**Product:** agricultural spraying drone, 40 L

**Who it is for**
- Spraying contractors and larger farms that treat fields too wet, steep or small for a tractor.
- A farm machinery brand sells it through dealers and has it made under contract. Dealers repair it, so damaged units must come off with hand tools.

**What it must do**
- Carry 40 L (40 kg) of spray liquid.
- Spray up to 12 L/min, with drops adjustable from 100 to 300 µm.
- Fly for 5 minutes from a full tank and a full battery.
- Show the pilot the liquid left to within 1 L.
- Come down under control if one lift motor stops.

**Size and mass**
- At most 50 kg with battery and empty tank.
- In use, inside a 3.5 m square pad.
- Packed, inside 1.7 × 1.0 m of pickup bed. Packing needs no tools.
- Filling mouth at most 900 mm above the ground.

**Must fit**
- The brand's 52.2 V, 30 Ah flight battery: 12 kg, 144 × 292 × 296 mm, with its own switch and protection. It is changed by hand at every landing.

**Environment**
- Pesticides, liquid fertiliser, rain, and a hose-down every evening.
- It may stand full in the sun at 40 °C.
- It must refuse to start if anything that is moved for packing is not locked in place.

**Making it**
- 20,000 a year, at a middle price: cost matters, but a crash costs more.
- The maker builds light machinery in metal and plastic. Tooling can be paid for at this volume; hand work should be kept to assembly, wiring and test.
- Its deburring tumbler does not take frame-length pieces.

---

**Lifting 90 kg from a pad and packing it into a pickup**

The brief allows 50 kg of aircraft and 40 kg of liquid, so I size the lift for 90 kg. The pad and the pickup bed pull against each other: big rotors hover cheaply but pack badly.

Four large single rotors would be the simplest layout. With one motor stopped, though, a whole corner falls. Eight rotors on eight arms survive that, but need eight hinges, latches and looms. I choose four arms with two opposed rotors on each. The lower rotor works in the upper one's wash and costs power, but each corner keeps one rotor.

The rotors are 1,372 mm across, with about 80 mm between front and rear tips. A 1.6 m rotor would still fit the pad. Its longer blades and arms would bring the packed length to about 1.8 m, over the limit.

Arms that pull off would pack smaller, but would expose power plugs to pesticide every day. Mine fold. The front pair goes back and down, then the rear pair goes forward and up. The frame's beams climb 10° toward the tail, which sets the rear hinges 70 mm higher than the front ones. Folded, the front pods lie at about 365 mm and the rear ones at about 725 mm, and the rear arms pass above the front ones.

**Motors and blades**

Each rotor has a direct-drive outrunner of 48 rpm/V, which gives 60/(2π × 48) = 0.2 N·m/A. It is rated at 12 N·m for 60 A in the phases, and at 19 N·m peak. At 90 kg it draws 28 A from the pack, against 45 A at rated torque. Torque goes with power to the two-thirds, so hover needs 12 × (28/45)^⅔ = 8.7 N·m.

The motor turns on two 6805 bearings round a fixed hollow post of 25 mm with an 18 mm bore. The post is hollow because the spray hose and leads must pass through the rear lower motors to reach the atomizers. A pipe outside the motor would cross the blades.

There are 320,000 blades a year, which rules out lay-up by hand. I mould them in PA6-GF30. A 13 mm root would sink in one shot, so a core a third as thick is moulded first and the rest over it. Solid roots and sections about 12% thick should keep flutter above 2,400 rpm; full power turns the rotor at 2,170 rpm. That estimate is still to be tested. Each blade folds on a 10 mm shouldered bolt between PTFE washers.

**The arm joint**

Hover puts 221 N on each rotor axis, up to 0.72 m from the joint: 160 N·m. I design for 250 N·m. Both motors at peak torque would bring 160 × 19/8.7 = 350 N·m; latch, tube and beams have to be worked out for that, or the flight control must cap the lift. The tube is carbon fibre, 50 × 46 mm, and sees 250,000/3,480 = 72 MPa. The front tube weighs 272 g; the same tube in aluminium would weigh 475 g.

A hinge pin alone would rattle, so the joint closes on two buttresses that reach 38 mm above and below the axis. The moment becomes 250/0.038 = 6.6 kN, shared by the pin on one side and a hand latch on the other. If the contact sits 4 mm toward the latch, the latch takes 3.7 kN. Its hook is hardened stainless steel and self-locking, with a sprung catch besides. A proximity sensor under the hook's tip bars the start if arm or latch is open. Root and socket are forged in 6061 and aged to T6, then milled and reamed at hinge and latch.

**Frame, tank and battery**

One large casting would need a huge die, and a welded frame too much labour. I bolt two extruded box beams, 30 × 60 × 2 mm, between two die-cast end members, with an extruded I section across the middle. The arm's design moment stands for 250/0.72 = 350 N at its rotor axis. Acting 0.73 m from the middle, it bends a beam to about 60 MPa through a pair of bolt holes. The end members and cover plates are too long for the tumbler, so a mill chamfers the plates' outlines, and the rim edges of the cheeks that hold the beams, by 0.3 mm. The beams and skids are too long as well; their sawn ends and drilled holes have no chamfer in the model yet, and need one.

The tank is blow-moulded HDPE with a 3 mm wall. A float would misread whenever the aircraft tilts, so the tank stands on three load cells. Four keeper screws pass through oversize eyes, which leave it free to be weighed but not to hop off. The battery drops in behind the tank between two guides, into its socket, and a sprung pin locks it.

The skids are bent 26 mm tubes, tied by two braces.

**Spraying**

Pressure nozzles tie drop size to flow. Spinning discs let speed set it, so each rear arm carries one below its lower rotor, in the downwash. At 6 L/min and 3,300 rpm, liquid leaving at a radius of 40 mm takes 0.1 kg/s × 0.04 m × 14 m/s = 0.06 N·m. The motor is rated at 0.04 N·m and peaks at 0.08. This is my tightest drive in normal spraying.

Pesticide ruins shaft seals, so each pump drives its impeller by magnets through a closed cup. 6 L/min at 1 bar is 10 W of hydraulic work; the shaft gives 0.065 N·m at 10,000 rpm, or 68 W.

**Wires, water and assembly**

A distribution board at each end of the frame feeds two arms. Supply and signal cables run inside the arm tubes, with slack at the hinges and a rubber bung at the outer end. The two motor controllers sit beside each pod's neck in gasketed, finned cases. Stators, magnet rings, bearings, battery, radars, cameras, pump motors and flow meter are bought.

The frame is bolted up first, with hinge roots and boards. The tank follows, then the pumps. Arms are wired, closed and tested on the bench, then pinned on. Blades, atomizers, skids, covers and battery come last. A dealer can change an arm by opening that end of the frame, then undoing the hinge pin, latch and plugs, and on a rear arm the hose. At the nose this means taking off the nose covers, and the belly plate with the skids, which is slow.

**Check against the brief**

- *50 kg empty: missed.* I estimate 55.6 kg of pieces and 3.0 kg of wire. Solid blades and strong latches are part of that. Take-off mass is then 98.6 kg, and I carry it through below. Lighter castings must bring it down, by how much has to be worked out, while the blades stay solid against flutter; would the buyer accept what remains above 50 kg?
- *40 L payload:* to be tested. Hover torque rises to 8.7 × 98.6/90 = 9.5 N·m, within 12. The tank's volume is to be confirmed by filling.
- *5 minutes:* to be tested. Current rises to 28 × (98.6/90)^1.5 = 32 A a motor, or 262 A in all, and 30 Ah lasts 6.9 minutes to an empty pack. The socket carries 300 A.
- *One motor stopped:* to be tested. Its partner would need about 19 N·m to hold the corner, which is its peak, with nothing spare. That leaves nothing to steer with, so the flight control must ease this corner and the one diagonally opposite to 3/4 of their lift, and raise the other two to 5/4. The partner then needs 0.75 × 19 = 14 N·m and the raised motors 1.25 × 9.5 = 12 N·m, besides what it takes to cancel the partner's twist.
- *12 L/min, 100 to 300 µm:* missed for fine drops at full flow. Drops of 100 µm need about 10,000 rpm, and 6 L/min on each disc would then take 0.1 × 0.04 × 42 = 0.17 N·m, twice the motor's peak. They are for low flow only. Drops of 300 µm at 12 L/min are to be tested, since the atomizer motors then run above their continuous torque. To cover both, each disc needs a motor rated above 0.17 N·m at 10,000 rpm: about 180 W, not 50 W, with a larger housing, and driver, fuse and wiring to match. Whether so full a disc still throws drops of 100 µm is then to be tested.
- *Liquid within 1 L:* to be tested in flight.
- *3.5 m pad:* met, about 2.84 × 3.08 m.
- *1.7 × 1.0 m packed, no tools:* met, about 1.53 m by under 0.9 m.
- *Filling mouth:* met at 772 mm; the closed cap with its vent reaches 787 mm.
- *Battery:* met; the bay is drawn round the pack of 144 × 292 × 296 mm, whose 260 mm body drops between guides 261 mm apart. It lifts out once its catch is pulled.
- *Start barred when unlocked:* provided on all four arms, to be tested. Missed for the blades, which have neither lock nor sensor; spin pulls them straight. Each needs a lock and a sensor that bars the start; how to read that on the rotor has to be worked out. The model that follows has neither these locks and sensors nor the lighter castings and stronger atomizer motors named above; all of them must be made before it is released.
- *Chemicals and hose-down:* to be tested.
- *Full tank at 40 °C:* to be tested. I expect it to settle nearly 8 mm, and the keeper eyes allow 8.5. If it settles further, they must be made taller.
- *Repair with hand tools:* to be tested, front arms first. A hatch to the nose plugs, which would let the skids stay on, has to be worked out.
- *Middle price:* not costed; pieces, tooling and assembly time have to be priced before release.

design.py (build123d, millimetres) builds the pieces and their assembly, and ends with product, the parts list, where each made piece names the folder of its shop programs. Its other words: bodies: what moves as one, the first standing still; joins: how the copies of a body hold; joints: a tree, each at 0 in the pose drawn; stops: copies that meet at the end of a range; order: each copy with the way it comes from, and how far; show: about six seconds of the product at work; carries: the load of its use; yearly: how many are made in a year; spec: the ratings, loads, sizes and flows of such a product; drives: what moves each axis; tools: tool points with their payload; balances: it walks, flies, swims or balances; harnesses: wires and cables with their ends, holds and runs, cut to length. Part 1 of 5:

FILE: design.py
"""Coaxial farm spraying drone: 40 L tank, four folding arms, eight 54 in rotors. The nose points to -x."""
import math
from collections import namedtuple

from build123d import *


# ---------------------------------------------------------------- sizes
SIDES = (-1, 1)  # left, right

# Arms. hinge: middle of the joint face on the right side; sweep: toward the tail; reach: to the pod's neck; toe: the fold stop's end, from the pin.
Arm = namedtuple("Arm", "hinge sweep rise reach twist roll toe")
# roll leans the hinge pins: the front arms fold back and down, the rear arms forward and up
FRONT = Arm((-412, 232, 506), -27.3, 5.1, 555, -5, 191, 38)
REAR = Arm((245, 246, 576), 42, -3, 583, 8.5, 11, 20)
TUBE_D, TUBE_BORE, GLUE_GAP = 50, 46, 0.1
POD_CANT, NECK_X = 5, -140  # the arm's axis crosses the pod's mid plane at NECK_X
SLEEVE_D, SLEEVE_START, TUBE_END, KEY_AT, KEY_SEAT = 57, -22, 48, 15, 32

# Arm hinge: x along the arm from the joint face, z along the pin
PIN_Y, PIN_D, KNUCKLE_R, KNUCKLE_HALF, FORK_GAP, FORK_HALF = 42, 10, 11, 19, 20.1, 30
ROOT_LENGTH, ROOT_FLANGE, WAY_D, FORGE_STOCK = 26, 7, 42, 0.8
ROOT_BOLTS = [(y, z) for y in (-13, 13) for z in (-34, 34)]
SOCKET_LENGTH, SOCKET_PLATE, TUBE_START = 90, 14, 20
HEEL_Y, HEEL_LENGTH, FORGE_DRAFT = 5, 45, 3  # the socket's rib, from the pin
ROOT_PINS, ROOT_PIN_D, ROOT_PIN_SEAT, NUT_BAR_T = [(0, z) for _, z in ROOT_BOLTS[:2]], 5, 8, 6
# The joint faces meet on two buttresses, so that the arm's 250 N m pulls on the latch with 3.7 kN (1.7 kN in loaded hover)
BUTTRESS_TOP, BUTTRESS_LENGTH, ROOT_KEY_AT, ROOT_KEY_SEAT = 38, 40, 30, 35
LATCH_Y, LATCH_PIVOT, LATCH_STUD, LATCH_T, LATCH_D, STUD_D, LATCH_PIN_LENGTH = -36, 11, -10.5, 8, 12, 10, 24
LATCH_OPEN, LATCH_RAMP, LATCH_SPARE, HOOK_TIP, HOOK_BACK, WAVE_H = 60, 3, 12, 140, 10, 1  # the wave washer is drawn at its working height, and is 0.2 thick
# A sprung pin in the lever drops into the socket; the hole's play lets the hook find its seat
CATCH_R, CATCH_HOLE, CATCH_GAP, CATCH_D, CATCH_PITCH, CATCH_THREAD, CATCH_PIN, CATCH_TRAVEL = 20, 8, 0.4, 8, 1, 15, 4, 4
SENSOR_AT, SENSOR_D, SENSOR_LENGTH, SENSOR_GAP = (-16.3, 15.7), 6.5, 18, 0.5  # (x, z): under the hook's tip when arm and lever are both shut

# Pod and motor: z along the rotor axis from the middle of the pod
MOUNT_R, MOUNT_HALF, MOTOR_BOLT_R = 52, 40, 60
POD_R, POD_SHOULDER, POD_MOUTH = 75, (73, 42), (59, 57)
COVER_SCREW_Z, COVER_SEAT = 18, 66
BASE_TOP, STATOR_Z, STATOR_H, STATOR_R, STATOR_BORE = 44, 50, 33, 50, 60
SLOTS, POLES, AIR_GAP, LEAD_R = 36, 42, 0.4, 39
DRAIN_R, DRAIN_D = 23, 4  # rain and wash water leave the well inside the stator's seat
RING_R, RING_BORE_R, BELL_R, BELL_Z, BELL_TOP = 55, 52.8, 64, 101, 105
SHAFT_D, SHAFT_SEAT_D, SHAFT_BORE, SHAFT_TOP, SHAFT_PITCH, SHAFT_FLAT = 25, 26, 18, 126, 1.5, 14  # fixed hollow shaft
BEARING_OD, BEARING_W, BEARING_Z = 37, 7, (61, 98)  # seats for bearing 6805
# The inner bearing is pressed in; the outer one finds its own level in a deeper slip fit, and is bonded there
BEARING_SEATS, BEARING_FLOAT = (BEARING_OD - 0.02, BEARING_OD + 0.04), 0.2
NUT_Z, NUT_TOP = BEARING_Z[1] + BEARING_W, 115.5

# Motor controllers, one on each side of the pod's neck
CASE_END, CASE_MOUTH, CASE_HALF, CASE_Y, CASE_CLEAR_R, FIN_Y = -168, -56, 38.5, 52, 67, 58
SEAM_T, SEAM_GAP, FOAM_T, FOAM_GRIP, TUBE_NOTCH_R = 2, 1.4, 5, 0.9, 29  # foam gaskets close the seam and both ends
TUBE_GASKET_X, LEAD_GASKET_X = CASE_END - 1.5, CASE_MOUTH - FOAM_T
FIN_LEVELS = (-29, -15, -7.5, 0, 7.5, 15, 29)
LENS_T, LENS_FOOT, LENS_HALF, LENS_LENGTH = 2.2, 35, 17, 15
ESC_X, ESC_Y, BOARD_T = -114, 47, 1.6
ESC_SCREWS = [(x, z) for x in (-151, -88) for z in (-22, 22)]
FET_COLUMNS, FET_ROWS, GAP_PAD_T = (0.3, 27.7), (12, 0, -12), 1  # on the board: low and high transistors, each column under a gap pad

# Rotors. Blade rows: radius, chord, pitch angle, thickness, shift of the chord's middle toward the leading edge
# The blades are moulded with the coning that lift gives them
ROTOR_R, BLADE_PIVOT, BLADE_ROOT_T, BLADE_ROOT_R, BLADE_BOLT_D, CONING = 686, 42, 13, 18, 10, 36
WASHER_T, CLAMP_T, BLADE_FOLD, BLADE_STOP, STOW_SPLAY = 1, 4, 90, (24.5, 22), 3
BLADE_Z = BELL_TOP + WASHER_T + BLADE_ROOT_T / 2
CLAMP_Z = BELL_TOP + 2 * WASHER_T + BLADE_ROOT_T
# Three disc springs in series, 3.45 high when free and 1.5 when flat, press with 240 N: 0.44 N m of friction
BLADE_SHOULDER, BLADE_SPRINGS, BLADE_SPRING_H = 25, 3, 2.25
BLADE_BOLT_Z = CLAMP_Z + CLAMP_T + BLADE_SPRING_H - BLADE_SHOULDER  # the shoulder is sunk in the bell, so that no thread bears the blade's pull
# Root and shank are solid and the sections 12% thick: the blade neither flutters nor diverges below 2,400 rpm, and full power turns it at 2,170
BLADE_ROWS = [(51, 25, 0, 11, 0), (80, 28, 1.5, 11, 0), (135, 54, 18, 10, -7), (200, 76, 19, 9.5, -12), (260, 77, 16, 9, -11),
              (350, 68, 12.5, 8, -8), (450, 56, 10, 6.5, -5), (550, 44, 8.5, 5, -2), (640, 33, 7.5, 3.4, -1), (ROTOR_R, 26, 7, 2.4, -2)]
ROTOR_ANGLES = [41, 78, 0, 174, 26, 152, 23, 157]  # upper and lower rotor of each arm
BLADE_LAGS = [-2, 2, -8, 8, 0, 0, 0, 0, 20, 0, -3, 4, -3, 3, 10, -10]  # each blade's swing on its bolt
ROTOR_SPINS = [-1, 1, 1, -1, 1, -1, -1, 1]  # 1: anticlockwise from above

# Centre frame: the beams climb toward the tail
FRAME_Z, FRAME_SLOPE = 548, 10
BEAM_IN, BEAM_W, BEAM_H, BEAM_WALL, BEAM_SPAN = 170, 30, 60, 2, (-321, 164)
BEAM_OUT, BEAM_Y = BEAM_IN + BEAM_W, BEAM_IN + BEAM_W / 2
MIDDLE_X, MIDDLE_PORTS = 58, (-22, 22)
Member = namedtuple("Member", "arm rim floor side back face cheek rib")  # rim: open side; face: toward the tank; cheek: middle of the beam's bolts
NOSE_MEMBER = Member(FRONT, 461, 551, 230, -446, -330, -284, -425)
TAIL_MEMBER = Member(REAR, 620, 528, 257, 326, 170, 132, 250)
MEMBER_WALL, MEMBER_FLOOR, END_WALL, MEMBER_DRAFT, CHEEK_T, RIM_LAND = 3, 3, 6.5, 1.5, 5, 6.5
CHEEK_BOLTS = [(x, z) for x in (-21, 21) for z in (-16, 16)]
PLATE_T, SIDE_PLATE_T, COVER_WALL, GROMMET_D = 3, 2, 2, 20
EDGE_BREAK = 0.3  # chamfer on the cut edges that a hand meets
CHAMFER_DEPTH = 1.3  # the chamfer mill's point runs so far below an edge
COVER_FILLET, WELL_FILLET = COVER_WALL / 2, 0.8  # inside corners of the covers, and round a screw's head
SHUT_OFF = 3  # lean of notches and windows, where a mould's halves shut on each other
BELLY_Z = NOSE_MEMBER.rim - PLATE_T
BRIDGE_Z = TAIL_MEMBER.rim + 0.8  # on a gasket of 1 mm
BRIDGE_TOP = BRIDGE_Z + PLATE_T

# Skids: corners (x, z) of the loop, which leans inward
SKID_D, SKID_WALL, SKID_BEND_R, SKID_Y, SKID_LEAN = 26, 1.8, 58, 223, 6.5
SKID_PATH = [(-355, BELLY_Z), (-413, 104), (-370, 13), (-267, 13), (-155, 129), (106, 129), (218, 13), (370, 13), (385, 116), (246, TAIL_MEMBER.floor)]
BRACE_D, BRACE_WALL, BRACE_Z, BRACE_GAP = 18, 1.5, 202, 15
LEG_SEAT, LEG_SOCKET, LEG_BOLT_AT, LEG_EAR, LEG_FLANGE = 7, 46, 30, 25, 5
TEE_SCREWS = [(24, -17.5), (24, 17.5)]

# Tank
TANK_WALL, TANK_TOP, TANK_TUCK, TANK_SPAN, TANK_HALF = 3, 736, 12, (-323, 85), 196
FILLER_X, FILLER_D, FILLER_TOP, FILLER_PITCH, CAP_Z, CAP_R = -103, 100, 772, 6, 752, 61
THREAD_Z, THREAD_TURNS, CAP_LUGS = 755, 2, (420, 540, 660)
TANK_BACK, SUMP_BACK, BELLY_HALF = -6, -40, 158
BELLY_SIDE = [(-298, 600), (-306, 462), (-236, 288), (-25, 250), (TANK_BACK, 290), (TANK_BACK, 630)]
SUMP_SIDE = [(-200, 320), (-172, 238), (SUMP_BACK, 204), (SUMP_BACK, 320)]
CELL_H, CELL_X, CELL_SCREW, CELL_BUTTON_Y, FOOT_T = 9.5, -200, 21, -5, 2.5  # load cells and the feet on them
# Four keeper screws stand from the beams into lugs on the tank, with play all round so that the cells bear its whole weight
KEEPERS, KEEPER_PLAY, LUG_H, LUG_DROP = [(-190, 18), (-36, 18)], 1.5, 9.5, 96  # in the beam's frame
TANK_SAG, EYE_WALL = 7, 4  # each eye has so much more room above its screw, for a full, warm tank to settle
FLANK_PANELS, PANEL_DEPTH = [[(-200, 428), (-135, 348), (-98, 436)], [(-66, 448), (-98, 342), (-58, 342), (-28, 448)]], 4
BEAD_Z, BEAD_DEPTH = 746, 3  # a bead in the neck carries the strainer
METER_Z, METER_EAR, METER_PORT = 378, 53, 42
BLEED_Z, BLEED_D, BLEED_GROMMET_D = 324, 1.5, 14  # each pump's air escapes back into the tank, ahead of the meter

# Pumps: z along the shaft from the aircraft's middle
PUMP_X, PUMP_Z, PUMP_TIE_R, OUTLET_Z, OUTLET_END, VOLUTE_FACE, LANTERN_END, PUMP_MOTOR_R = 14, 230, 31.5, 30, 40, 37, 73, 12.5
IMPELLER_VANES, VANE_FILLET, MAGNET_Z, MAGNET_H = 6, 0.9, 42, 10
VANE_TIP, IMPELLER_BACK, BACK_VANE_H, BACK_VANE_FILLET = 18.2, 34, 2.2, 0.5  # low vanes on the impeller's back balance its thrust

# Spray stalks and atomizers, in the pod's frame
STALK_D, STALK_WALL, STALK_KNEE, STALK_CRANK, STALK_BEND_R = 29, 3, -240, 42, 60
SPIGOT_D, SPIGOT_END, STALK_KEY_Z, STALK_KEY_SEAT = 23.15, 162, 133, 21  # the stalk slides on the end of its motor's shaft
ATOMIZER_X, ATOMIZER_Z, ATOMIZER_R, ATOMIZER_H, STALK_SEAT, FEED_R = -88, -362, 27, 66, 34, 18
NOZZLE_SCREW_Z, NOZZLE_SEAT = 4.5, ATOMIZER_R + 0.4  # two screws free the nozzle plate with its motor and valve
# Drops of 300 um at 6 L/min and 3,300 rpm, down to 100 um at 0.6 L/min and 10,000 rpm
DISC_VANES, DISC_TEETH, DISC_SCREW_R, DISC_Z = 12, 30, 22, -16

# Boards (length, width, holes)
ESC_BOARD = (94, 66, [(x - ESC_X, z) for x, z in ESC_SCREWS])
POWER_BOARD = (140, 56, [(x, y) for x in (-65, 65) for y in (-23, 23)])
FLIGHT_BOARD = (100, 56, [(x, y) for x in (-45, 45) for y in (-23, 23)])
SPRAY_BOARD = (126, 45, [(x, y) for x in (-58, 58) for y in (-18, 18)])
PACK_VOLTS, INLET_Y, BUFFER_H, TERMINAL_TOP = 52.2, 20, 8, 11.2
HOVER_AMPS, RATED_AMPS, PHASE_AMPS = 28, 45, 60  # one motor: from the pack at 90 kg, from the pack at its rated torque, and in its phases then
ESC_TERMINALS = {"VBAT": ("J1", 39, 24), "GND": ("J2", 39, -24), "U": ("J3", 14, 13.3), "V": ("J4", 14, 0), "W": ("J5", 14, -13.3)}
# Distribution board: two terminals on each side for the battery; a supply socket and a command socket for each of its four motors
INLETS = [{"VBAT": ("J1", -10, 19), "GND": ("J2", -10, 5)}, {"VBAT": ("J3", 10, 19), "GND": ("J4", 10, 5)}]
MOTOR_PORTS, SENSOR_PORTS, LINK_PORT, FEED_PORT, THROTTLE_PORT = [(f"J{5 + m}", f"J{9 + m}") for m in range(4)], ("J13", "J14"), "J15", "J16", "J17"
THROTTLES = [f"THROTTLE{m + 1}" for m in range(8)]
FEED_NETS = ["VBAT", "VBAT", "GND", "GND", "CANH", "CANL", "LOCK_L", "LOCK_R"]
COMMAND_NETS = ["CANH", "CANL", "CANH", "CANL", "THROTTLE"]
# Ports: reference, place along the board, edge or place across it, CAN bus, fuse in amps, watts
Port = namedtuple("Port", "ref x y bus fuse watts")
NOSE_PORTS = {"left spotlight": Port("J2", -34, 1, "AUX", 0.75, 5), "stereo camera": Port("J3", -18, 1, "NAV", 0.75, 4),
              "nose radar": Port("J4", -4, 1, "NAV", 1.25, 11), "camera": Port("J5", 18, 1, "AUX", 0.5, 3),
              "right spotlight": Port("J6", 34, 1, "AUX", 0.75, 5), "left load cell": Port("J7", -34, -1, "AUX", 0.25, 0.3),
              "level sensor": Port("J8", -18, -1, "AUX", 0.25, 0.3), "right load cell": Port("J9", 34, -1, "AUX", 0.25, 0.3),
              "radio": Port("J10", 18, -1, "NAV", 0.75, 6)}
DRIVE_PORTS = {"left atomizer": Port("J2", -44, 16, "AUX", 1.5, 50), "right atomizer": Port("J3", 44, 16, "AUX", 1.5, 50),
               "left pump": Port("J4", -42, 4, "AUX", 2.5, 80), "right pump": Port("J5", 42, 4, "AUX", 2.5, 80)}
TAIL_PORTS = {"left aerial": Port("J6", -46, -17, "NAV", 0.25, 1), "right aerial": Port("J7", 46, -17, "NAV", 0.25, 1),
              "flow meter": Port("J8", -44, -7, "AUX", 0.25, 1), "middle load cell": Port("J9", 44, -7, "AUX", 0.25, 0.3),
              "tail radar": Port("J10", -28, -17, "NAV", 0.5, 4)}


def bus(name):
    return [f"{name}H", f"{name}L"]


def command_nets(m):
    """At the distribution board: the flight bus on its way out to a motor and back, and that motor's throttle."""
    return bus(f"CAN{m or ''}") + bus(f"CAN{m + 1}") + [THROTTLES[m]]


def port_nets(port):
    return [f"OUT_{port.ref}", "GND", *bus(port.bus)]


def pairs(*spots):
    return [(x, side * y) for x, y in spots for side in SIDES]


# Equipment and its fixing points in plan
RADAR_X, RADAR_D, RADAR_TOP = -469, 68, 686
CAMERA_AT, CAMERA_DIP, GIMBAL_LEAD = (-488, 0, 376), 30, (-463, 0)
NOSE_SPLIT, TAIL_SPLIT, TAIL_NOTCH_X, LAMP_Y = 510, 565, 287.5, 104
BATTERY_SPAN, BATTERY_HALF, BATTERY_Z, BATTERY_TOP, GUIDE_SPAN = (101, 192), 130, 362, 656, (542, 622)
SOCKET_X, BATTERY_NOSE, BATTERY_CATCH_Z = 222, 244, 647
GNSS_AT = pairs((238, 154))
BELLY_SCREWS = pairs((-440, 55), (-440, 128), (-336, 55), (-336, 128))
BRIDGE_SCREWS = pairs((206, 88), (267, 183))
RADAR_SCREWS, RADIO_SCREWS = pairs((-430, 28), (-412, 28)), [(-407, 74), (-347, 74)]
STEREO_SCREWS, GIMBAL_SCREWS, LAMP_SCREWS = pairs((-490, 30)), pairs((-462, 30)), pairs((-478, LAMP_Y - 7), (-478, LAMP_Y + 7))
TAIL_RADAR_SCREWS, SOCKET_SCREWS = pairs((233, 52)), pairs((SOCKET_X, 48))
CATCH_BLOCK_X = BATTERY_NOSE + 1
CATCH_SCREWS = pairs((CATCH_BLOCK_X + CATCH_THREAD / 2, 9))
NOSE_GROMMETS, TAIL_GROMMETS, HOSE_GROMMETS = pairs((-424, 92)), pairs((284, 80)), pairs((222, 116))
TAIL_DRAINS = pairs((195, 200))  # water that enters by a folded arm's cable way leaves before it reaches the boards
NOSE_POSTS, TAIL_POSTS = [(x, y, 501) for x, y in pairs((-388, 122), (-366, 88))], [(x, y, 577) for x, y in pairs((258, 108))]

# Covers: levels (z, right half of the outline), corner radius, screw wells (x, y, seat)
Cover = namedtuple("Cover", "levels radius wells")
NOSE_RIM = (NOSE_SPLIT, [(-543, 55), (-505, 150), (-440, 176), (-300, 146)])
TAIL_RIM = (TAIL_SPLIT, [(170, 200), (322, 200), (347, 165)])
NOSE_TOP = Cover([(NOSE_SPLIT, NOSE_RIM[1][:3] + [(-335, 153.5)]), (545, [(-531, 52), (-497, 143), (-438, 170), (-336, 150)]),
                  (572, [(-499, 44), (-473, 122), (-428, 152), (-336.5, 138)]), (587, [(-436, 34), (-420, 96), (-392, 122), (-337, 115)])], 24,
                 [(x, y, 572) for x, y in pairs((-372, 102))])
NOSE_SEAT = NOSE_MEMBER.floor + SEAM_GAP  # the nose cover closes on a gasket on the deck, with a notch for each of three leads
CELL_LEAD_X, LEVEL_LEAD_Y = -364, -72
NOSE_CHIN = Cover([NOSE_RIM, (440, [(-505, 50), (-480, 140), (-430, 160), (-300, 138)]), (404, [(-480, 45), (-462, 118), (-425, 135), (-300, 122)])], 24,
                  [(x, y, BELLY_Z) for x, y in pairs((-452, 78))])
TAIL_TOP = Cover([TAIL_RIM, (614, [(170, 197), (319, 197), (341, 163)]), (629, [(170, 192), (312, 192), (331, 159)])], 14,
                 [(x, y, BRIDGE_TOP) for x, y in pairs((320.6, 45), (262, 56))])
TAIL_PAN = Cover([TAIL_RIM, (520, [(170, 194), (317, 194), (339, 160)]), (498, [(170, 174), (305, 174), (322, 147)])], 14,
                 [(x, y, TAIL_MEMBER.floor) for x, y in pairs((302, 110))])
TAIL_SHOULDER = [(622, [(180, 68), (322, 68), (322, 160), (306, 189), (180, 189)]), (641, [(180, 76), (312, 76), (312, 156), (298, 185), (180, 185)])]

# ---------------------------------------------------------------- frames
X, Y, Z = Vector(1, 0, 0), Vector(0, 1, 0), Vector(0, 0, 1)
FLIP = Rot(180, 0, 0)
DIAGONAL = Plane.XY.rotated((0, 0, 45))
SIDEWAYS = Plane((0, 0, 0), x_dir=X, z_dir=Y)  # sketch x, -z; rises along +y


def sin(degrees):
    return math.sin(math.radians(degrees))


def cos(degrees):
    return math.cos(math.radians(degrees))


def tan(degrees):
    return math.tan(math.radians(degrees))


def polar(r, degrees):
    return r * cos(degrees), r * sin(degrees)


def spot(frame, *xyz):
    """A point of that frame, in the frame that it stands in."""
    return (frame * Pos(*xyz)).position


def way(frame, direction):
    return spot(frame, *direction) - frame.position


def arm_line(arm, side):
    x, y, z = arm.hinge
    return Pos(x, side * y, z) * Rot(0, 0, side * (90 - arm.sweep)) * Rot(0, -arm.rise, 0)


def hinge_frame(arm, side):
    return arm_line(arm, side) * Rot(arm.roll if side > 0 else 180 - arm.roll, 0, 0)


def fold_angle(arm):
    """The fold that lays the arm parallel to the side beam in plan."""
    frame = hinge_frame(arm, 1)
    return round(math.degrees(math.atan2(way(frame, X).Y, -way(frame, Y).Y)), 1)


def skid_point(x, z, side):
    return Vector(x, side * (SKID_Y - z * tan(SKID_LEAN)), z)


def leg_line(end, side):
    """Top and direction of the front (0) or rear (1) leg."""
    top, knee = (skid_point(*p, side) for p in (SKID_PATH[:-3:-1] if end else SKID_PATH[:2]))
    return top, (knee - top).normalized()


def leg_tilt(end):
    return leg_line(end, 1)[1].get_angle(-Z)


def leg_frame(end, side):
    top, down = leg_line(end, side)
    return Plane(top, x_dir=down.cross(Z).cross(down), z_dir=down).location


def tee_frame(end, side):
    """Where a brace meets a leg: y up the leg, x inboard."""
    top, down = leg_line(end, side)
    normal = (Y * side).cross(down).normalized()
    return Plane(top + down * ((BRACE_Z - top.Z) / down.Z), x_dir=normal.cross(down), z_dir=normal).location


def beam_z(x):
    return FRAME_Z + x * tan(FRAME_SLOPE)


def cheek_bolts(member):
    return [(member.cheek + x, beam_z(member.cheek) + z) for x, z in CHEEK_BOLTS]


ARMS = [(arm, side) for arm in (FRONT, REAR) for side in SIDES]
NECK = Pos(NECK_X, 0, 0) * Rot(0, POD_CANT, 0)  # the arm's axis in the pod's frame
HINGES = [hinge_frame(arm, side) for arm, side in ARMS]
TUBES = [arm_line(arm, side) * Rot(side * arm.twist, 0, 0) for arm, side in ARMS]
PODS = [tube * Pos(arm.reach, 0, 0) * NECK.inverse() for tube, (arm, _) in zip(TUBES, ARMS)]
MOTORS = [pod * turn for pod in PODS for turn in (Pos(), FLIP)]
ROTORS = [PODS[k // 2] * Rot(0, 0, angle) * (FLIP if k % 2 else Pos()) for k, angle in enumerate(ROTOR_ANGLES)]
PIVOTS = [rotor * Rot(0, 0, turn) * Pos(BLADE_PIVOT, 0, 0) for rotor in ROTORS for turn in (0, 180)]
BLADES = [pivot * Pos(0, 0, BLADE_Z) * Rot(0, 0, BLADE_LAGS[k]) * (FLIP if k // 2 % 2 else Pos()) for k, pivot in enumerate(PIVOTS)]
HANDED_BLADES = {spin: [place for k, place in enumerate(BLADES) if ROTOR_SPINS[k // 2] == spin] for spin in SIDES}
LATCH = Plane((LATCH_PIVOT, LATCH_Y, 0), x_dir=X, z_dir=-Y).location
LATCHES = [hinge * LATCH for hinge in HINGES]
CATCHES = [latch * Pos(CATCH_R, 0, CATCH_GAP + CATCH_THREAD) for latch in LATCHES] + [Pos(CATCH_BLOCK_X + CATCH_THREAD, 0, BATTERY_CATCH_Z) * Rot(0, 90, 0)]
SENSOR = Plane((SENSOR_AT[0], LATCH_Y + SENSOR_GAP, SENSOR_AT[1]), x_dir=X, z_dir=Y).location
ESC = Plane((ESC_X, ESC_Y, 0), x_dir=X, z_dir=-Y).location
ATOMIZERS = [pod * Pos(ATOMIZER_X, 0, ATOMIZER_Z) for pod in PODS[2:]]
STALK_WAY = Vector(sin(STALK_CRANK), 0, cos(STALK_CRANK))
STALK_INLET = Plane((0, 0, STALK_KNEE + ATOMIZER_X / tan(STALK_CRANK) - ATOMIZER_Z), x_dir=Y, z_dir=STALK_WAY)
FRAME = Pos(0, 0, FRAME_Z) * Rot(0, -FRAME_SLOPE, 0)
LEGS = [(end, side) for end in (0, 1) for side in SIDES]
CELLS = [FRAME * Pos(CELL_X, side * BEAM_Y, BEAM_H / 2) * Rot(0, 0, 90 - 90 * side) for side in SIDES] + [FRAME * Pos(MIDDLE_X, 0, BEAM_H / 2) * Rot(0, 0, -90)]
PUMPS = [Plane((PUMP_X, 0, PUMP_Z), x_dir=Z, z_dir=Y * side).location for side in SIDES]
PUMP_MOTORS = [pump * Rot(0, 0, 90 * side) for pump, side in zip(PUMPS, SIDES)]
PUMP_TIES = [polar(PUMP_TIE_R, 45 + 90 * k) for k in range(4)]
MOTOR_BOLTS = [polar(MOTOR_BOLT_R, 45 + 90 * k) for k in range(4)]
POWER_BOARDS = [Plane((-384, 0, 538), x_dir=Y, z_dir=-Z).location, Plane((236, 0, 541), x_dir=Y, z_dir=Z).location]
FLIGHT_BOARD_AT = Plane((-370, 0, NOSE_MEMBER.floor + BUFFER_H), x_dir=Y, z_dir=Z).location
SPRAY_BOARD_AT = Plane((288.5, 0, 541), x_dir=Y, z_dir=Z).location
BELLY_SLOPE = [Vector(x, 0, z) for x, z in BELLY_SIDE[1:3]]
LEVEL_AT = Plane(BELLY_SLOPE[0] * 0.3 + BELLY_SLOPE[1] * 0.7, x_dir=Y, z_dir=Y.cross(BELLY_SLOPE[1] - BELLY_SLOPE[0])).location

# ---------------------------------------------------------------- features
PITCH = {3: 0.5, 4: 0.7, 5: 0.8, 6: 1, 8: 1.25, 14: 2}
CUT = Mode.SUBTRACT
Bore = namedtuple("Bore", "at along d depth kind", defaults=["drill"])  # kind: drill, counterbore, ream, tap or fine tap


def outline(points, radius=0):
    """A face through corners (x, y) or (x, y, own radius), with its corners rounded."""
    corners, edges, turns = [Vector(*p[:2]) for p in points], [], []
    for k, corner in enumerate(corners):
        r = points[k][2] if len(points[k]) > 2 else radius
        back, ahead = (corners[k - 1] - corner).normalized(), (corners[(k + 1) % len(corners)] - corner).normalized()
        half = back.get_angle(ahead) / 2
        turns.append((corner + back * (r / tan(half)), corner + (back + ahead).normalized() * (r / sin(half) - r),
                      corner + ahead * (r / tan(half))) if r else (corner,))
    for k, turn in enumerate(turns):
        if len(turn) > 1:
            edges.append(Edge.make_three_point_arc(*turn))
        edges.append(Edge.make_line(turn[-1], turns[(k + 1) % len(turns)][0]))
    return Face(Wire(edges))


def inset(points, by):
    """The corners of a polygon whose edges have moved inward: by one amount, or by one for each edge."""
    count, corners = len(points), [Vector(*p[:2]) for p in points]
    by = by if isinstance(by, list) else [by] * count
    hand = math.copysign(1, sum(corners[k - 1].cross(corners[k]).Z for k in range(count)))
    normals = [Z.cross(corners[(k + 1) % count] - corners[k]).normalized() * hand for k in range(count)]
    moved = []
    for k, corner in enumerate(corners):
        a, b, turn = normals[k - 1], normals[k], normals[k - 1].cross(normals[k]).Z
        radius = [max(r - by[k], 0.5) if r else 0 for r in points[k][2:]]
        moved.append((corner.X + (by[k - 1] * b.Y - by[k] * a.Y) / turn, corner.Y + (by[k] * a.X - by[k - 1] * b.X) / turn, *radius))
    return moved


def both_sides(half):
    return half + [(p[0], -p[1], *p[2:]) for p in reversed(half)]


def oblong(x0, x1, y0, y1):
    return [(x0, y0), (x1, y0), (x1, y1), (x0, y1)]


def prism(points, start, end, radius=0, draft=0, on=Plane.XY):
    """The outline carried from start to end above a plane; with draft it narrows toward the end."""
    first = on.offset(start) * outline(points, radius)
    if not draft:
        return Solid.extrude(first, on.z_dir * (end - start))
    lean = abs(end - start) * tan(draft)
    last = on.offset(end) * outline(inset(points, lean), radius and max(radius - lean, 0.3))
    return Solid.make_loft([first.outer_wire(), last.outer_wire()], ruled=True)


def cone(at, along, d, length, draft=0):
    base = Plane(Vector(at), z_dir=along)
    return Solid.make_cone(d / 2, d / 2 - length * tan(draft), length, base) if draft else Solid.make_cylinder(d / 2, length, base)


def spun(profile, on=Plane.XY, radius=0):
    """A profile of (r, z) turned about a plane's normal."""
    return Solid.revolve(Plane(on.origin, on.x_dir, -on.y_dir) * outline(profile, radius), 360, Axis(on.origin, on.z_dir))


def pad(points, start, end, radius=0, draft=0, on=Plane.XY, mode=Mode.ADD):
    add(prism(points, start, end, radius, draft, on), mode=mode)


def peg(at, along, d, length, draft=0, mode=Mode.ADD):
    add(cone(at, along, d, length, draft), mode=mode)


def turn(profile, on=Plane.XY, mode=Mode.ADD):
    add(spun(profile, on), mode=mode)


def block(x0, x1, y0, y1, z0, z1, radius=0, mode=Mode.ADD):
    box = prism(oblong(x0, x1, y0, y1), z0, z1)
    add(box.fillet(radius, box.edges()) if radius else box, mode=mode)


def cutter_track(a, b, d, start, end, on=Plane.XY, taper=0):
    """Takes away what an end mill, or with taper a chamfer mill, sweeps between two points."""
    with BuildSketch(on.offset(start)) as track:
        SlotCenterPoint(((a[0] + b[0]) / 2, (a[1] + b[1]) / 2), b, d)
    extrude(track.sketch, end - start, dir=on.z_dir, taper=taper, mode=CUT)


def drill(bores):
    """Holes from their mouths inward; the tap drill runs three pitches past a thread."""
    tools = []
    for at, along, d, depth, kind in bores:
        profile = [(0, -1), (d / 2, -1), (d / 2, depth), (0, depth)]
        if kind == "tap":
            core, end = (d - PITCH[d]) / 2, depth + 3 * PITCH[d]
            profile[-1:] = [(core, depth), (core, end), (0, end)]
        tools.append(spun(profile, Plane(Vector(at), z_dir=along)))
    add(tools, mode=CUT)


def ring(bore, outside, start, end):
    with BuildPart() as part:
        with BuildSketch(Plane.XY.offset(start)):
            Circle(outside / 2)
            Circle(bore / 2, mode=CUT)
        extrude(amount=end - start)
    return part.part


def flat_plate(points, radius, thickness, holes, windows=()):
    """A blank with round holes (x, y, d) and windows (corners, radius)."""
    with BuildPart() as plate:
        with BuildSketch():
            add(outline(points, radius))
            for x, y, d in holes:
                with Locations((x, y)):
                    Circle(d / 2, mode=CUT)
            for window in windows:
                add(outline(*window), mode=CUT)
        extrude(amount=thickness, dir=Z)
    return plate.part


def edges_broken(blank):
    """A plate with its outline chamfered on both faces."""
    with BuildPart() as plate:
        add(blank)
        chamfer([edge for face in plate.faces().filter_by(Axis.Z) for edge in face.outer_wire().edges()], EDGE_BREAK)
    return plate.part


def between(rows, x):
    """The row at x, on a smooth curve through the rows."""
    k = max(i for i in range(len(rows) - 1) if rows[i][0] <= x)
    before, a, b, after = rows[max(k - 1, 0)], rows[k], rows[k + 1], rows[min(k + 2, len(rows) - 1)]
    h = b[0] - a[0]
    t = (x - a[0]) / h
    return [(1 + 2 * t) * (1 - t) ** 2 * q + t * (1 - t) ** 2 * h * (r - p) / (b[0] - before[0])
            + t * t * (3 - 2 * t) * r + t * t * (t - 1) * h * (s - q) / (after[0] - a[0])
            for p, q, r, s in zip(before, a, b, after)]


# ---------------------------------------------------------------- rotors
BLADE_STATIONS = [BLADE_ROWS[0][0] + (ROTOR_R - BLADE_ROWS[0][0]) * k / 22 for k in range(23)]
CHORD_STEPS = (0, 0.02, 0.08, 0.19, 0.35, 0.55, 0.78, 1)
EDGE_LAND, CAMBER, GATE_FLAT, BLADE_HOLE = 1, 0.045, 0.2, BLADE_BOLT_D + 0.2
CORE_STATIONS, CORE_ROOT_R, CORE_NOSE, CORE_TAIL = BLADE_STATIONS[:19], 14.8, 2.5, 2.2
PIP_D, PIP_STATIONS, PIP_CHORD = 3, CORE_STATIONS[1::4], 0.3  # pips hold the core in the middle of the second mould


def blade_section(r, spin, steps=CHORD_STEPS):
    """Points on the mean line from the leading edge back, each with its half thickness."""
    _, chord, angle, thick, shift = between(BLADE_ROWS, r)
    lift = CONING * (max(r - 100, 0) / (ROTOR_R - 100)) ** 1.5
    arch = CAMBER * chord * min((r - BLADE_ROWS[0][0]) / 120, 1)
    section = []
    for s in steps:
        ahead = (0.5 - s) * chord + shift
        u = s ** 0.8  # NACA four-digit thickness, its peak drawn forward to bring the mass near the line of lift
        form = 2.969 * math.sqrt(u) - 1.26 * u - 3.516 * u ** 2 + 2.843 * u ** 3 - 1.036 * u ** 4
        section.append((Vector(r - BLADE_PIVOT, spin * ahead * cos(angle), lift + ahead * sin(angle) + 4 * arch * s * (1 - s)),
                        (EDGE_LAND + (thick - EDGE_LAND) * form) / 2))
    return section


def core_section(r, spin):
    _, chord, _, thick, _ = between(BLADE_ROWS, r)
    first, last = CORE_NOSE / chord, 1 - CORE_TAIL / thick
    return [(p, half / 3) for p, half in blade_section(r, spin, [first + (last - first) * k / 3 for k in range(4)])]


def aerofoil(sections, root_r, root_t):
    """A loft through the sections, on a round root."""
    wires, half = [], root_t / 2
    for section in sections:
        upper, lower = ([p + Z * (side * depth) for p, depth in section] for side in (1, -1))
        steps = list(range(len(upper)))
        wires.append(Wire([Edge.make_spline(upper, parameters=steps), Edge.make_line(upper[-1], lower[-1]), Edge.make_spline(lower[::-1], parameters=steps),
                           Edge.make_line(lower[0], upper[0])]))
    with BuildPart() as part:
        add(Solid.make_loft(wires))
        face = root_r - half * tan(3.5)
        turn([(0, -half), (face, -half), (root_r, 0), (face, half), (0, half)], Plane.XY.rotated((0, 0, 180)))
        peg((0, 0, -half), Z, BLADE_HOLE, root_t, mode=CUT)
        split(bisect_by=Plane.YZ.offset(GATE_FLAT - root_r))
    return part.part


def blade_forms(spin):
    """The blade's outside, its core, and the posts from which the pips are cut."""
    return (aerofoil([blade_section(r, spin) for r in BLADE_STATIONS], BLADE_ROOT_R, BLADE_ROOT_T),
            aerofoil([core_section(r, spin) for r in CORE_STATIONS], CORE_ROOT_R, BLADE_ROOT_T / 3),
            [cone(blade_section(r, spin, [PIP_CHORD])[0][0] - Z * BLADE_ROOT_T, Z, PIP_D, 2 * BLADE_ROOT_T) for r in PIP_STATIONS])


def blade_core(spin):
    outside, core, posts = blade_forms(spin)
    with BuildPart() as part:
        add(posts)
        add(outside, mode=Mode.INTERSECT)
        add(core)
    return part.part


def blade(spin):
    outside, core, posts = blade_forms(spin)
    with BuildPart() as part:
        add(outside)
        add(posts, mode=CUT)
        add(core, mode=CUT)
    return part.part


CLAMP_BORES = [Bore((side * BLADE_PIVOT, 0, CLAMP_T), -Z, BLADE_BOLT_D + 0.05, CLAMP_T + 3, "ream") for side in SIDES]


def clamp_blank():
    return flat_plate(both_sides([(-61, 17), (0, 29, 40), (61, 17)]), 14, CLAMP_T,
                      [(0, 0, 38)] + [(side * BLADE_PIVOT, 0, BLADE_BOLT_D - 0.5) for side in SIDES])


def make_blade_clamp():
    return drilled(clamp_blank(), CLAMP_BORES)


# ---------------------------------------------------------------- motors
BELL_BORES = [Bore((side * BLADE_PIVOT, 0, BELL_TOP), -Z, *size) for side in SIDES
              for size in ((8, 19, "tap"), (BLADE_BOLT_D, BELL_TOP - BLADE_BOLT_Z, "counterbore"))]
BELL_BORES += [Bore((x, y, BELL_TOP), -Z, 4.5, BELL_TOP - BELL_Z + 2) for x, y in MOTOR_BOLTS]  # a key reaches the base screws through the rim
BELL_SPIGOT_Z, BELL_WAIST_R, BELL_GATE, CAST_STOCK = 93, 17, 63.5, 0.5


def bell_casting():
    spigot, seat = RING_BORE_R + CAST_STOCK, BELL_WAIST_R - CAST_STOCK
    with BuildPart() as part:
        turn([(seat, BEARING_Z[0]), (21.3, BEARING_Z[0]), (22, BELL_Z, 2), (49, BELL_Z, 1), (49.5, BELL_SPIGOT_Z), (spigot - 0.2, BELL_SPIGOT_Z),
              (spigot, BELL_Z),
              (BELL_R - 0.3, BELL_Z), (BELL_R, BELL_TOP), (seat - 0.8, BELL_TOP)])
        with PolarLocations(BLADE_PIVOT, 2):  # blade bosses
            pad([(-7, -7, 6), (7.6, -7, 1), (7.6, 7, 1), (-7, 7, 6)], BELL_Z, BELL_Z - 12.5, draft=1.5)
        with PolarLocations(0, 8):  # fan ribs
            pad(oblong(20, 50.5, -1.6, 1.6), BELL_Z, BELL_Z - 7, draft=3)
        with GridLocations(28, 68, 2, 2):  # cooling holes
            peg((0, 0, BELL_TOP), -Z, 20, BELL_TOP - BELL_Z, -4, CUT)
        with GridLocations(2 * BLADE_STOP[0], 2 * BLADE_STOP[1], 2, 2):  # stops of the folded blades
            peg((0, 0, BELL_TOP), Z, 9.1, 11, 1.5)
            peg((0, 0, BELL_TOP + 11), -Z, 4.6, 11, 2, CUT)
        with PolarLocations(0, 2):  # cored bolt holes, and flats for the gate
            peg((BLADE_PIVOT, 0, BELL_TOP), -Z, 5.6, 17, -1.5, CUT)
            pad(oblong(-15, 15, BELL_GATE, BELL_R + 5), BELL_Z, BELL_TOP, draft=0.6, mode=CUT)
    return part.part


def make_motor_bell():
    low, high, (tight, slip) = BEARING_Z[0], BEARING_Z[1] - BEARING_FLOAT, (d / 2 for d in BEARING_SEATS)
    with BuildPart() as part:
        add(bell_casting())
        turn([(0, low), (tight + 0.4, low), (tight, low + 0.4), (tight, low + BEARING_W), (BELL_WAIST_R, low + BEARING_W), (BELL_WAIST_R, high), (slip, high),
              (slip, BELL_TOP - 0.4), (slip + 0.4, BELL_TOP), (0, BELL_TOP)], mode=CUT)
        turn(oblong(RING_BORE_R - 0.02, BELL_R, BELL_SPIGOT_Z, BELL_Z), mode=CUT)
        drill(BELL_BORES)
    return part.part


BASE_BORES = [Bore((x, y, BASE_TOP), -Z, 5.5, 7) for x, y in MOTOR_BOLTS]
STATOR_TOP, BASE_GATE = STATOR_Z + STATOR_H, MOUNT_R - 0.7


def base_casting():
    seat, bore = STATOR_BORE / 2 + CAST_STOCK, SHAFT_SEAT_D / 2 - CAST_STOCK
    with BuildPart() as part:
        turn([(bore - 0.4, MOUNT_HALF), (MOUNT_R, MOUNT_HALF), (MOUNT_R - 0.3, BASE_TOP), (32.3, BASE_TOP), (32, STATOR_Z), (seat + 0.3, STATOR_Z),
              (seat - 0.2, STATOR_TOP),
              (28, STATOR_TOP), (27, BASE_TOP, 1.5), (16.6, BASE_TOP, 1.5), (16.2, BEARING_Z[0] - 2), (14.4, BEARING_Z[0]), (bore, BEARING_Z[0])])
        with PolarLocations(0, 4):  # bolt ears, windows for air and the phase leads, and drains
            pad([(48, -12), (MOTOR_BOLT_R + 5.5, -5.5, 4), (MOTOR_BOLT_R + 5.5, 5.5, 4), (48, 12)], MOUNT_HALF, BASE_TOP, draft=3, on=DIAGONAL)
            pad(oblong(LEAD_R - 5.5, LEAD_R + 6, -14, 14), BASE_TOP, MOUNT_HALF, 4, 4, mode=CUT)
            peg((DRAIN_R, 0, BASE_TOP), -Z, DRAIN_D, BASE_TOP - MOUNT_HALF, 5, CUT)
        pad(oblong(-15, 15, BASE_GATE, MOUNT_R + 5), BASE_TOP, MOUNT_HALF, draft=0.6, mode=CUT)  # flat for the gate
        pad(oblong(SHAFT_FLAT + 0.05, SHAFT_FLAT + 4, -8, 8), MOUNT_HALF, MOUNT_HALF - 2.5, 1, 2)  # clocks the shaft by its flat
    return part.part


def make_motor_base():
    seat = STATOR_BORE / 2 - 0.02
    with BuildPart() as part:
        add(base_casting())
        turn([(seat, STATOR_Z), (34, STATOR_Z), (34, STATOR_TOP), (seat - 0.5, STATOR_TOP), (seat, STATOR_TOP - 0.5)], mode=CUT)
        peg((0, 0, MOUNT_HALF), Z, SHAFT_SEAT_D - 0.04, 30, mode=CUT)  # press fit
        drill(BASE_BORES)
    return part.part


SHAFT_COLLAR, SHAFT_STEP = (16, MOUNT_HALF - 3), BEARING_Z[0] - 0.5
SHAFT_RELIEF = (11.3, NUT_Z - 0.5, NUT_Z + 2)
SPIGOT_BORES = [Bore((0, SPIGOT_D / 2, STALK_KEY_Z), -Y, 4.1, SPIGOT_D + 2)]


def shaft_end(stalk):
    """Beyond the thread: a chamfer, or the spigot for a spray stalk."""
    r, spigot = SHAFT_D / 2, SPIGOT_D / 2
    return [(r, SHAFT_TOP - 1)] + ([(spigot, SHAFT_TOP), (spigot, SPIGOT_END - 1), (spigot - 1, SPIGOT_END)] if stalk else [(r - 1, SHAFT_TOP)])


def motor_shaft(stalk=False):
    """The press seat is a step larger than the journals, which pass through the base untouched."""
    r, seat, bore, (collar, foot), (neck, low, high), end = SHAFT_D / 2, SHAFT_SEAT_D / 2, SHAFT_BORE / 2, SHAFT_COLLAR, SHAFT_RELIEF, shaft_end(stalk)
    with BuildPart() as part:
        turn([(bore, foot), (collar, foot), (collar, MOUNT_HALF), (seat, MOUNT_HALF), (seat, SHAFT_STEP - 1), (r, SHAFT_STEP), (r, low), (neck, low),
              (neck, high), (r, high), *end, (bore, end[-1][1])])
        block(SHAFT_FLAT, collar, -collar, collar, foot, MOUNT_HALF, mode=CUT)
        if stalk:
            drill(SPIGOT_BORES)
    return part.part


SPACER = (SHAFT_D + 0.2, 28.5, BEARING_Z[0] + BEARING_W, BEARING_Z[1])


def make_bearing_spacer():
    return ring(*SPACER)


def make_stator():
    with BuildPart() as part:
        with BuildSketch(Plane.XY.offset(STATOR_Z)):
            Circle(STATOR_R)
            Circle(STATOR_BORE / 2, mode=CUT)
            with PolarLocations(STATOR_R, SLOTS):
                Rectangle(4, 2, mode=CUT)
        extrude(amount=STATOR_H)
        add(spun(oblong(34.5, 47, STATOR_Z - 4, STATOR_TOP + 4), radius=3))  # windings
    return part.part


def make_magnet_ring():
    thick = RING_BORE_R - STATOR_R - AIR_GAP
    with BuildPart() as part:
        turn(oblong(RING_BORE_R, RING_R, STATOR_Z - 1, BELL_Z))
        with BuildSketch(Plane.XY.offset(STATOR_Z)):
            with PolarLocations(STATOR_R + AIR_GAP, POLES):
                Rectangle(thick + 0.5, 6, align=(Align.MIN, Align.CENTER))
        extrude(amount=STATOR_H)
    return part.part


def make_shaft_nut():
    r = SHAFT_D / 2
    with BuildPart() as part:
        turn([(r, NUT_Z), (16, NUT_Z), (19, NUT_Z + 1.7), (19, NUT_TOP - 3.5), (16, NUT_TOP - 3.5), (16, NUT_TOP, 1), (r, NUT_TOP)])
        with Locations((0, 0, NUT_Z)), PolarLocations(19, 4):
            Box(4, 5, 16, mode=CUT)
    return part.part


def make_shaft_cap():
    """Pushed over the thread of the upper shaft to keep spray out."""
    r, top = SHAFT_D / 2, SHAFT_TOP + 8
    with BuildPart() as part:
        turn([(r - 0.05, NUT_TOP), (r + 3, NUT_TOP), (r + 2.5, top, 5), (0, top), (0, top - 2.4), (r - 0.25, top - 2.4, 2.6)])
    return part.part


# ---------------------------------------------------------------- pods
MOUNT_BORES = ([Bore((x, y, side * MOUNT_HALF), -Z * side, 5, 11, "tap") for x, y in MOTOR_BOLTS for side in SIDES]
               + [Bore((x, side * (ESC_Y - BOARD_T), z), -Y * side, 4, 11, "tap") for x, z in ESC_SCREWS for side in SIDES]
               + [Bore((0, side * COVER_SEAT, up * COVER_SCREW_Z), -Y * side, 4, 9.5, "tap") for up in SIDES for side in SIDES]
               + [Bore(spot(NECK, KEY_AT, 0, side * KEY_SEAT), way(NECK, -Z * side), 4, 10, "tap") for side in SIDES])

SLEEVE = Plane(spot(NECK, SLEEVE_START, 0, 0), x_dir=Y, z_dir=way(NECK, X))
SLEEVE_DEPTH, MOUNT_GATE = TUBE_END - SLEEVE_START, MOUNT_R + 5
WAIST = Plane(NECK * Pos(-NECK_X * cos(POD_CANT), 0))


def drum(rim, waist):
    """Stands square to the sleeve, as the die draws it."""
    return spun([(0, -36), (rim, -36), (waist, 0), (rim, 60), (0, 60)], WAIST)


def sleeve_core():
    r = TUBE_D / 2
    return spun([(0, -60), (r - 0.2, -60), (r - 0.2, 0), (r - 1.2, SLEEVE_DEPTH - 0.5), (r - 1.8, SLEEVE_DEPTH - 0.5), (r - 2.8, 122), (0, 122)], SLEEVE)


def lead_window(side):
    return prism(oblong(-56, -20, -25, 25), side * 75, side * 30, 4, 1.5, SIDEWAYS)


def mount_casting():
    with BuildPart() as part:
        add(drum(MOUNT_R - 0.7, MOUNT_R))
        pad(oblong(MOUNT_R - 2, MOUNT_GATE, -7, 7), 0, 4, draft=0.6, on=WAIST)  # tab for the gate
        turn(oblong(0, SLEEVE_D / 2, 0, 125), SLEEVE)
        for side in SIDES:
            for k in range(4):  # motor pillars
                foot = Plane(WAIST.location * Pos(-3 * side, 0) * Rot(0, 0, 45 + 90 * k))
                pad([(45, -4.5), (MOTOR_BOLT_R + 5.2, -5.2, 4.6), (MOTOR_BOLT_R + 5.2, 5.2, 4.6), (45, 4.5)], 0, side * 58, draft=0.6, on=foot)
            with Locations([(x, 0, z) for x, z in ESC_SCREWS]):
                peg((0, side * (ESC_Y - BOARD_T), 0), -Y * side, 7.4, ESC_Y - BOARD_T, -1)
            for up in SIDES:
                peg((0, side * COVER_SEAT, up * COVER_SCREW_Z), -Y * side, 8, 17, -1.5)
            peg(spot(NECK, KEY_AT, 0, side * KEY_SEAT), way(NECK, -Z * side), 9, 6, -10)
        pad(oblong(-200, 100, -100, 100), -MOUNT_HALF, MOUNT_HALF, mode=Mode.INTERSECT)
        add(drum(MOUNT_R - 2.7, MOUNT_R - 3.6), mode=CUT)
        add(sleeve_core(), mode=CUT)
        add([lead_window(side) for side in SIDES], mode=CUT)
    return part.part


def make_coaxial_mount():
    with BuildPart() as part:
        add(mount_casting())
        turn(oblong(0, TUBE_D / 2 + GLUE_GAP, -1, SLEEVE_DEPTH), SLEEVE, CUT)
        drill(MOUNT_BORES)
    return part.part


def pod_room(wall=COVER_WALL):
    (shoulder, rise), (mouth, top) = POD_SHOULDER, POD_MOUTH
    half = [(shoulder - wall, rise - 0.4 * wall, 12 - wall), (mouth - 1.35 * wall, top), (0, top)]
    return spun([(p[0], -p[1], *p[2:]) for p in reversed(half)] + [(POD_R - wall, 0)] + half, Plane.XY.rotated((0, 0, -90)))


def neck_notch():
    return prism(oblong(-90, -40, -CASE_HALF - 2.2, CASE_HALF + 2.2), -1, CASE_Y + 1, draft=SHUT_OFF, on=SIDEWAYS)


def screw_well(seat, out, depth, skin, corner=0):
    """A well for an M4 button head. skin 0: its outside; COVER_WALL: its hollow, with the screw's hole. corner: the radius at its floor."""
    r, deep = 6.7 - skin, depth + 2 * skin
    floor = [(0, 0), (2.2, 0), (2.27, skin)] if skin else [(0, 0)]
    return spun(floor + [(r, skin, corner), (r + deep * tan(1.5), deep), (0, deep)], Plane(Vector(seat), z_dir=out))


def pod_wells(skin):
    return [screw_well((0, COVER_SEAT, up * COVER_SCREW_Z), Y, 7, skin) for up in SIDES]


def make_pod_cover():
    with BuildPart() as part:
        add(pod_room(0))
        add(pod_room(), mode=CUT)
        split(bisect_by=SIDEWAYS.offset(0.2))
        add(pod_wells(0))
        add(pod_wells(COVER_WALL) + [neck_notch()], mode=CUT)
    return part.part


GAP_PAD = oblong(-6, 6, FET_ROWS[-1] - 5, FET_ROWS[0] + 5)
CASE_PLAN = [(CASE_END, -CASE_HALF, 12), (-30, -CASE_HALF, 12), (-30, CASE_HALF, 12), (CASE_END, CASE_HALF, 12)]


def case_body(wall):
    body = prism(inset(CASE_PLAN, wall), SEAM_GAP / 2 - wall, CASE_Y - wall, draft=1.5, on=SIDEWAYS)
    return body.fillet(6 - wall, body.edges().group_by(Axis.Y)[-1])


def arm_axis_z(x):
    return (NECK_X - x) * tan(POD_CANT)


TUBE_NOTCH = both_sides([(side * TUBE_NOTCH_R, TUBE_NOTCH_R + arm_axis_z(CASE_END), TUBE_NOTCH_R - 1) for side in SIDES])


def tube_notch():
    return prism(TUBE_NOTCH, CASE_END - 60, CASE_END + 6, on=Plane.YZ)


def case_mouth():
    """The open end, inside the pod."""
    return cone((0, 0, -50), Z, 2 * CASE_CLEAR_R, 100).split(Plane((CASE_MOUTH, 0, 0), z_dir=polar(1, -SHUT_OFF)))


def case_pins():
    """Screw holes and the lamp's window."""
    return [cone((x, ESC_Y, z), Y, 4.4, 6, -2)
            for x, z in ESC_SCREWS] + [prism(oblong(CASE_END - 5, CASE_END + 10, -12, 12), 38, CASE_Y + 1, draft=-3, on=SIDEWAYS)]


def make_controller_case():
    with BuildPart() as part:
        add(case_body(0))
        add(case_body(2), mode=CUT)
        with Locations([(0, 0, z) for z in FIN_LEVELS]):
            pad(oblong(-146, -66, -1.1, 1.1), CASE_Y - 0.5, FIN_Y, draft=3, on=SIDEWAYS)
        with Locations([(ESC_X + x, 0, 0) for x in FET_COLUMNS]):  # squeeze the gap pads by a fifth
            pad(inset(GAP_PAD, -0.6), CASE_Y - 1.5, ESC_Y + 0.8 * GAP_PAD_T, 2, 5, SIDEWAYS)
        with Locations([(x, ESC_Y, z) for x, z in ESC_SCREWS]):
            peg((0, 0, 0), Y, 8, 4, -3)
        add(case_mouth(), mode=CUT)
        add(tube_notch(), mode=CUT)
        add(case_pins(), mode=CUT)
    return part.part


def lens_bounds():
    return prism(oblong(CASE_END - 5, CASE_END + LENS_LENGTH, -LENS_HALF, LENS_HALF), LENS_FOOT, FIN_Y, draft=SHUT_OFF, on=SIDEWAYS)


def make_lamp_lens():
    """Follows the case's corner, so that its glue seals the window all round"""
    with BuildPart() as part:
        add(case_body(-GLUE_GAP - LENS_T))
        add(case_body(-GLUE_GAP), mode=CUT)
        add(lens_bounds(), mode=Mode.INTERSECT)
    return part.part


def make_gap_pad():
    return flat_plate(GAP_PAD, 2, GAP_PAD_T, [])


def make_seam_gasket():
    inner, start = CASE_HALF - 3, TUBE_NOTCH[0][1] + FOAM_GRIP
    return flat_plate([(LEAD_GASKET_X, inner), (LEAD_GASKET_X, CASE_HALF), (CASE_END + 4.6, CASE_HALF, 11), (CASE_END + 1.3, start), (CASE_END + 4.7, start),
                       (CASE_END + 7.5, inner, 8)], 0, SEAM_T, [])


def make_tube_gasket():
    return flat_plate(inset(TUBE_NOTCH, -FOAM_GRIP), 0, FOAM_T, [(0, arm_axis_z(TUBE_GASKET_X + FOAM_T / 2), TUBE_D - 2 * FOAM_GRIP)])


WIRE_D, WIRE_Y, COMMAND_D, COMMAND_Y = 6.4, ESC_Y - TERMINAL_TOP - 2.5, 3.6, 43.7


def make_lead_gasket():
    """Closes a case toward the motors. A knife cut, not drawn, lets each lead into its hole"""
    level, r = arm_axis_z(LEAD_GASKET_X + FOAM_T / 2), SLEEVE_D / 2 - FOAM_GRIP
    half, back = CASE_HALF - 2 + FOAM_GRIP, CASE_Y - 2 + FOAM_GRIP
    bed = [(0, level + r), (r, level + r, r - 0.5), (r, level - r, r - 0.5), (0, level - r)]
    holes = [(WIRE_Y, z, WIRE_D) for *_, z in ESC_TERMINALS.values()] + [(COMMAND_Y, 0, COMMAND_D)]
    return flat_plate(both_sides([(0, -half), (back, back * tan(1.5) - half, 4.5)]) + bed, 0, FOAM_T, holes)


def arm_tube(arm):
    """Keyed at both ends while the glue sets; at the root it has one hole for a left arm and one for a right."""
    keys = [tube.inverse() * hinge for tube, hinge, (own, _) in zip(TUBES, HINGES, ARMS) if own is arm]
    with BuildPart() as part:
        turn(oblong(TUBE_BORE / 2, TUBE_D / 2, TUBE_START, arm.reach + TUBE_END), Plane.YZ)
        peg((arm.reach + KEY_AT, 0, -TUBE_D), Z, 4.2, 2 * TUBE_D, mode=CUT)
        drill([Bore(spot(key, ROOT_KEY_AT, 0, TUBE_D / 2), way(key, -Z), 4.1, 4) for key in keys])
    return part.part


BUNG_T, BUNG_WIRES, BUNG_HOSE, BUNG_SLIT, LOOM_D, SUPPLY_D, HOSE_D = 10, 8, -11, 1, 17, 12.7, 10


def cable_bung(arm):
    """Opens at its slits to take the loom and the hose, and closes on them as it is pressed into the tube's outer end"""
    with BuildPart() as part:
        peg((0, 0, 0), Z, TUBE_BORE + 0.8, BUNG_T)
        for x, d in [(BUNG_WIRES, LOOM_D)] + [(BUNG_HOSE, HOSE_D)] * (arm is REAR):
            peg((x, 0, 0), Z, d, BUNG_T, mode=CUT)
            block(x, math.copysign(TUBE_D, x), -BUNG_SLIT / 2, BUNG_SLIT / 2, 0, BUNG_T, mode=CUT)
    return part.part


def make_rod_aerial():
    r = SHAFT_D / 2
    with BuildPart() as part:
        turn([(r, NUT_TOP), (16, NUT_TOP), (16, 132), (9.5, 146), (7, 254, 5), (0, 254), (0, SHAFT_TOP + 3), (r, SHAFT_TOP + 3)])
    return part.part
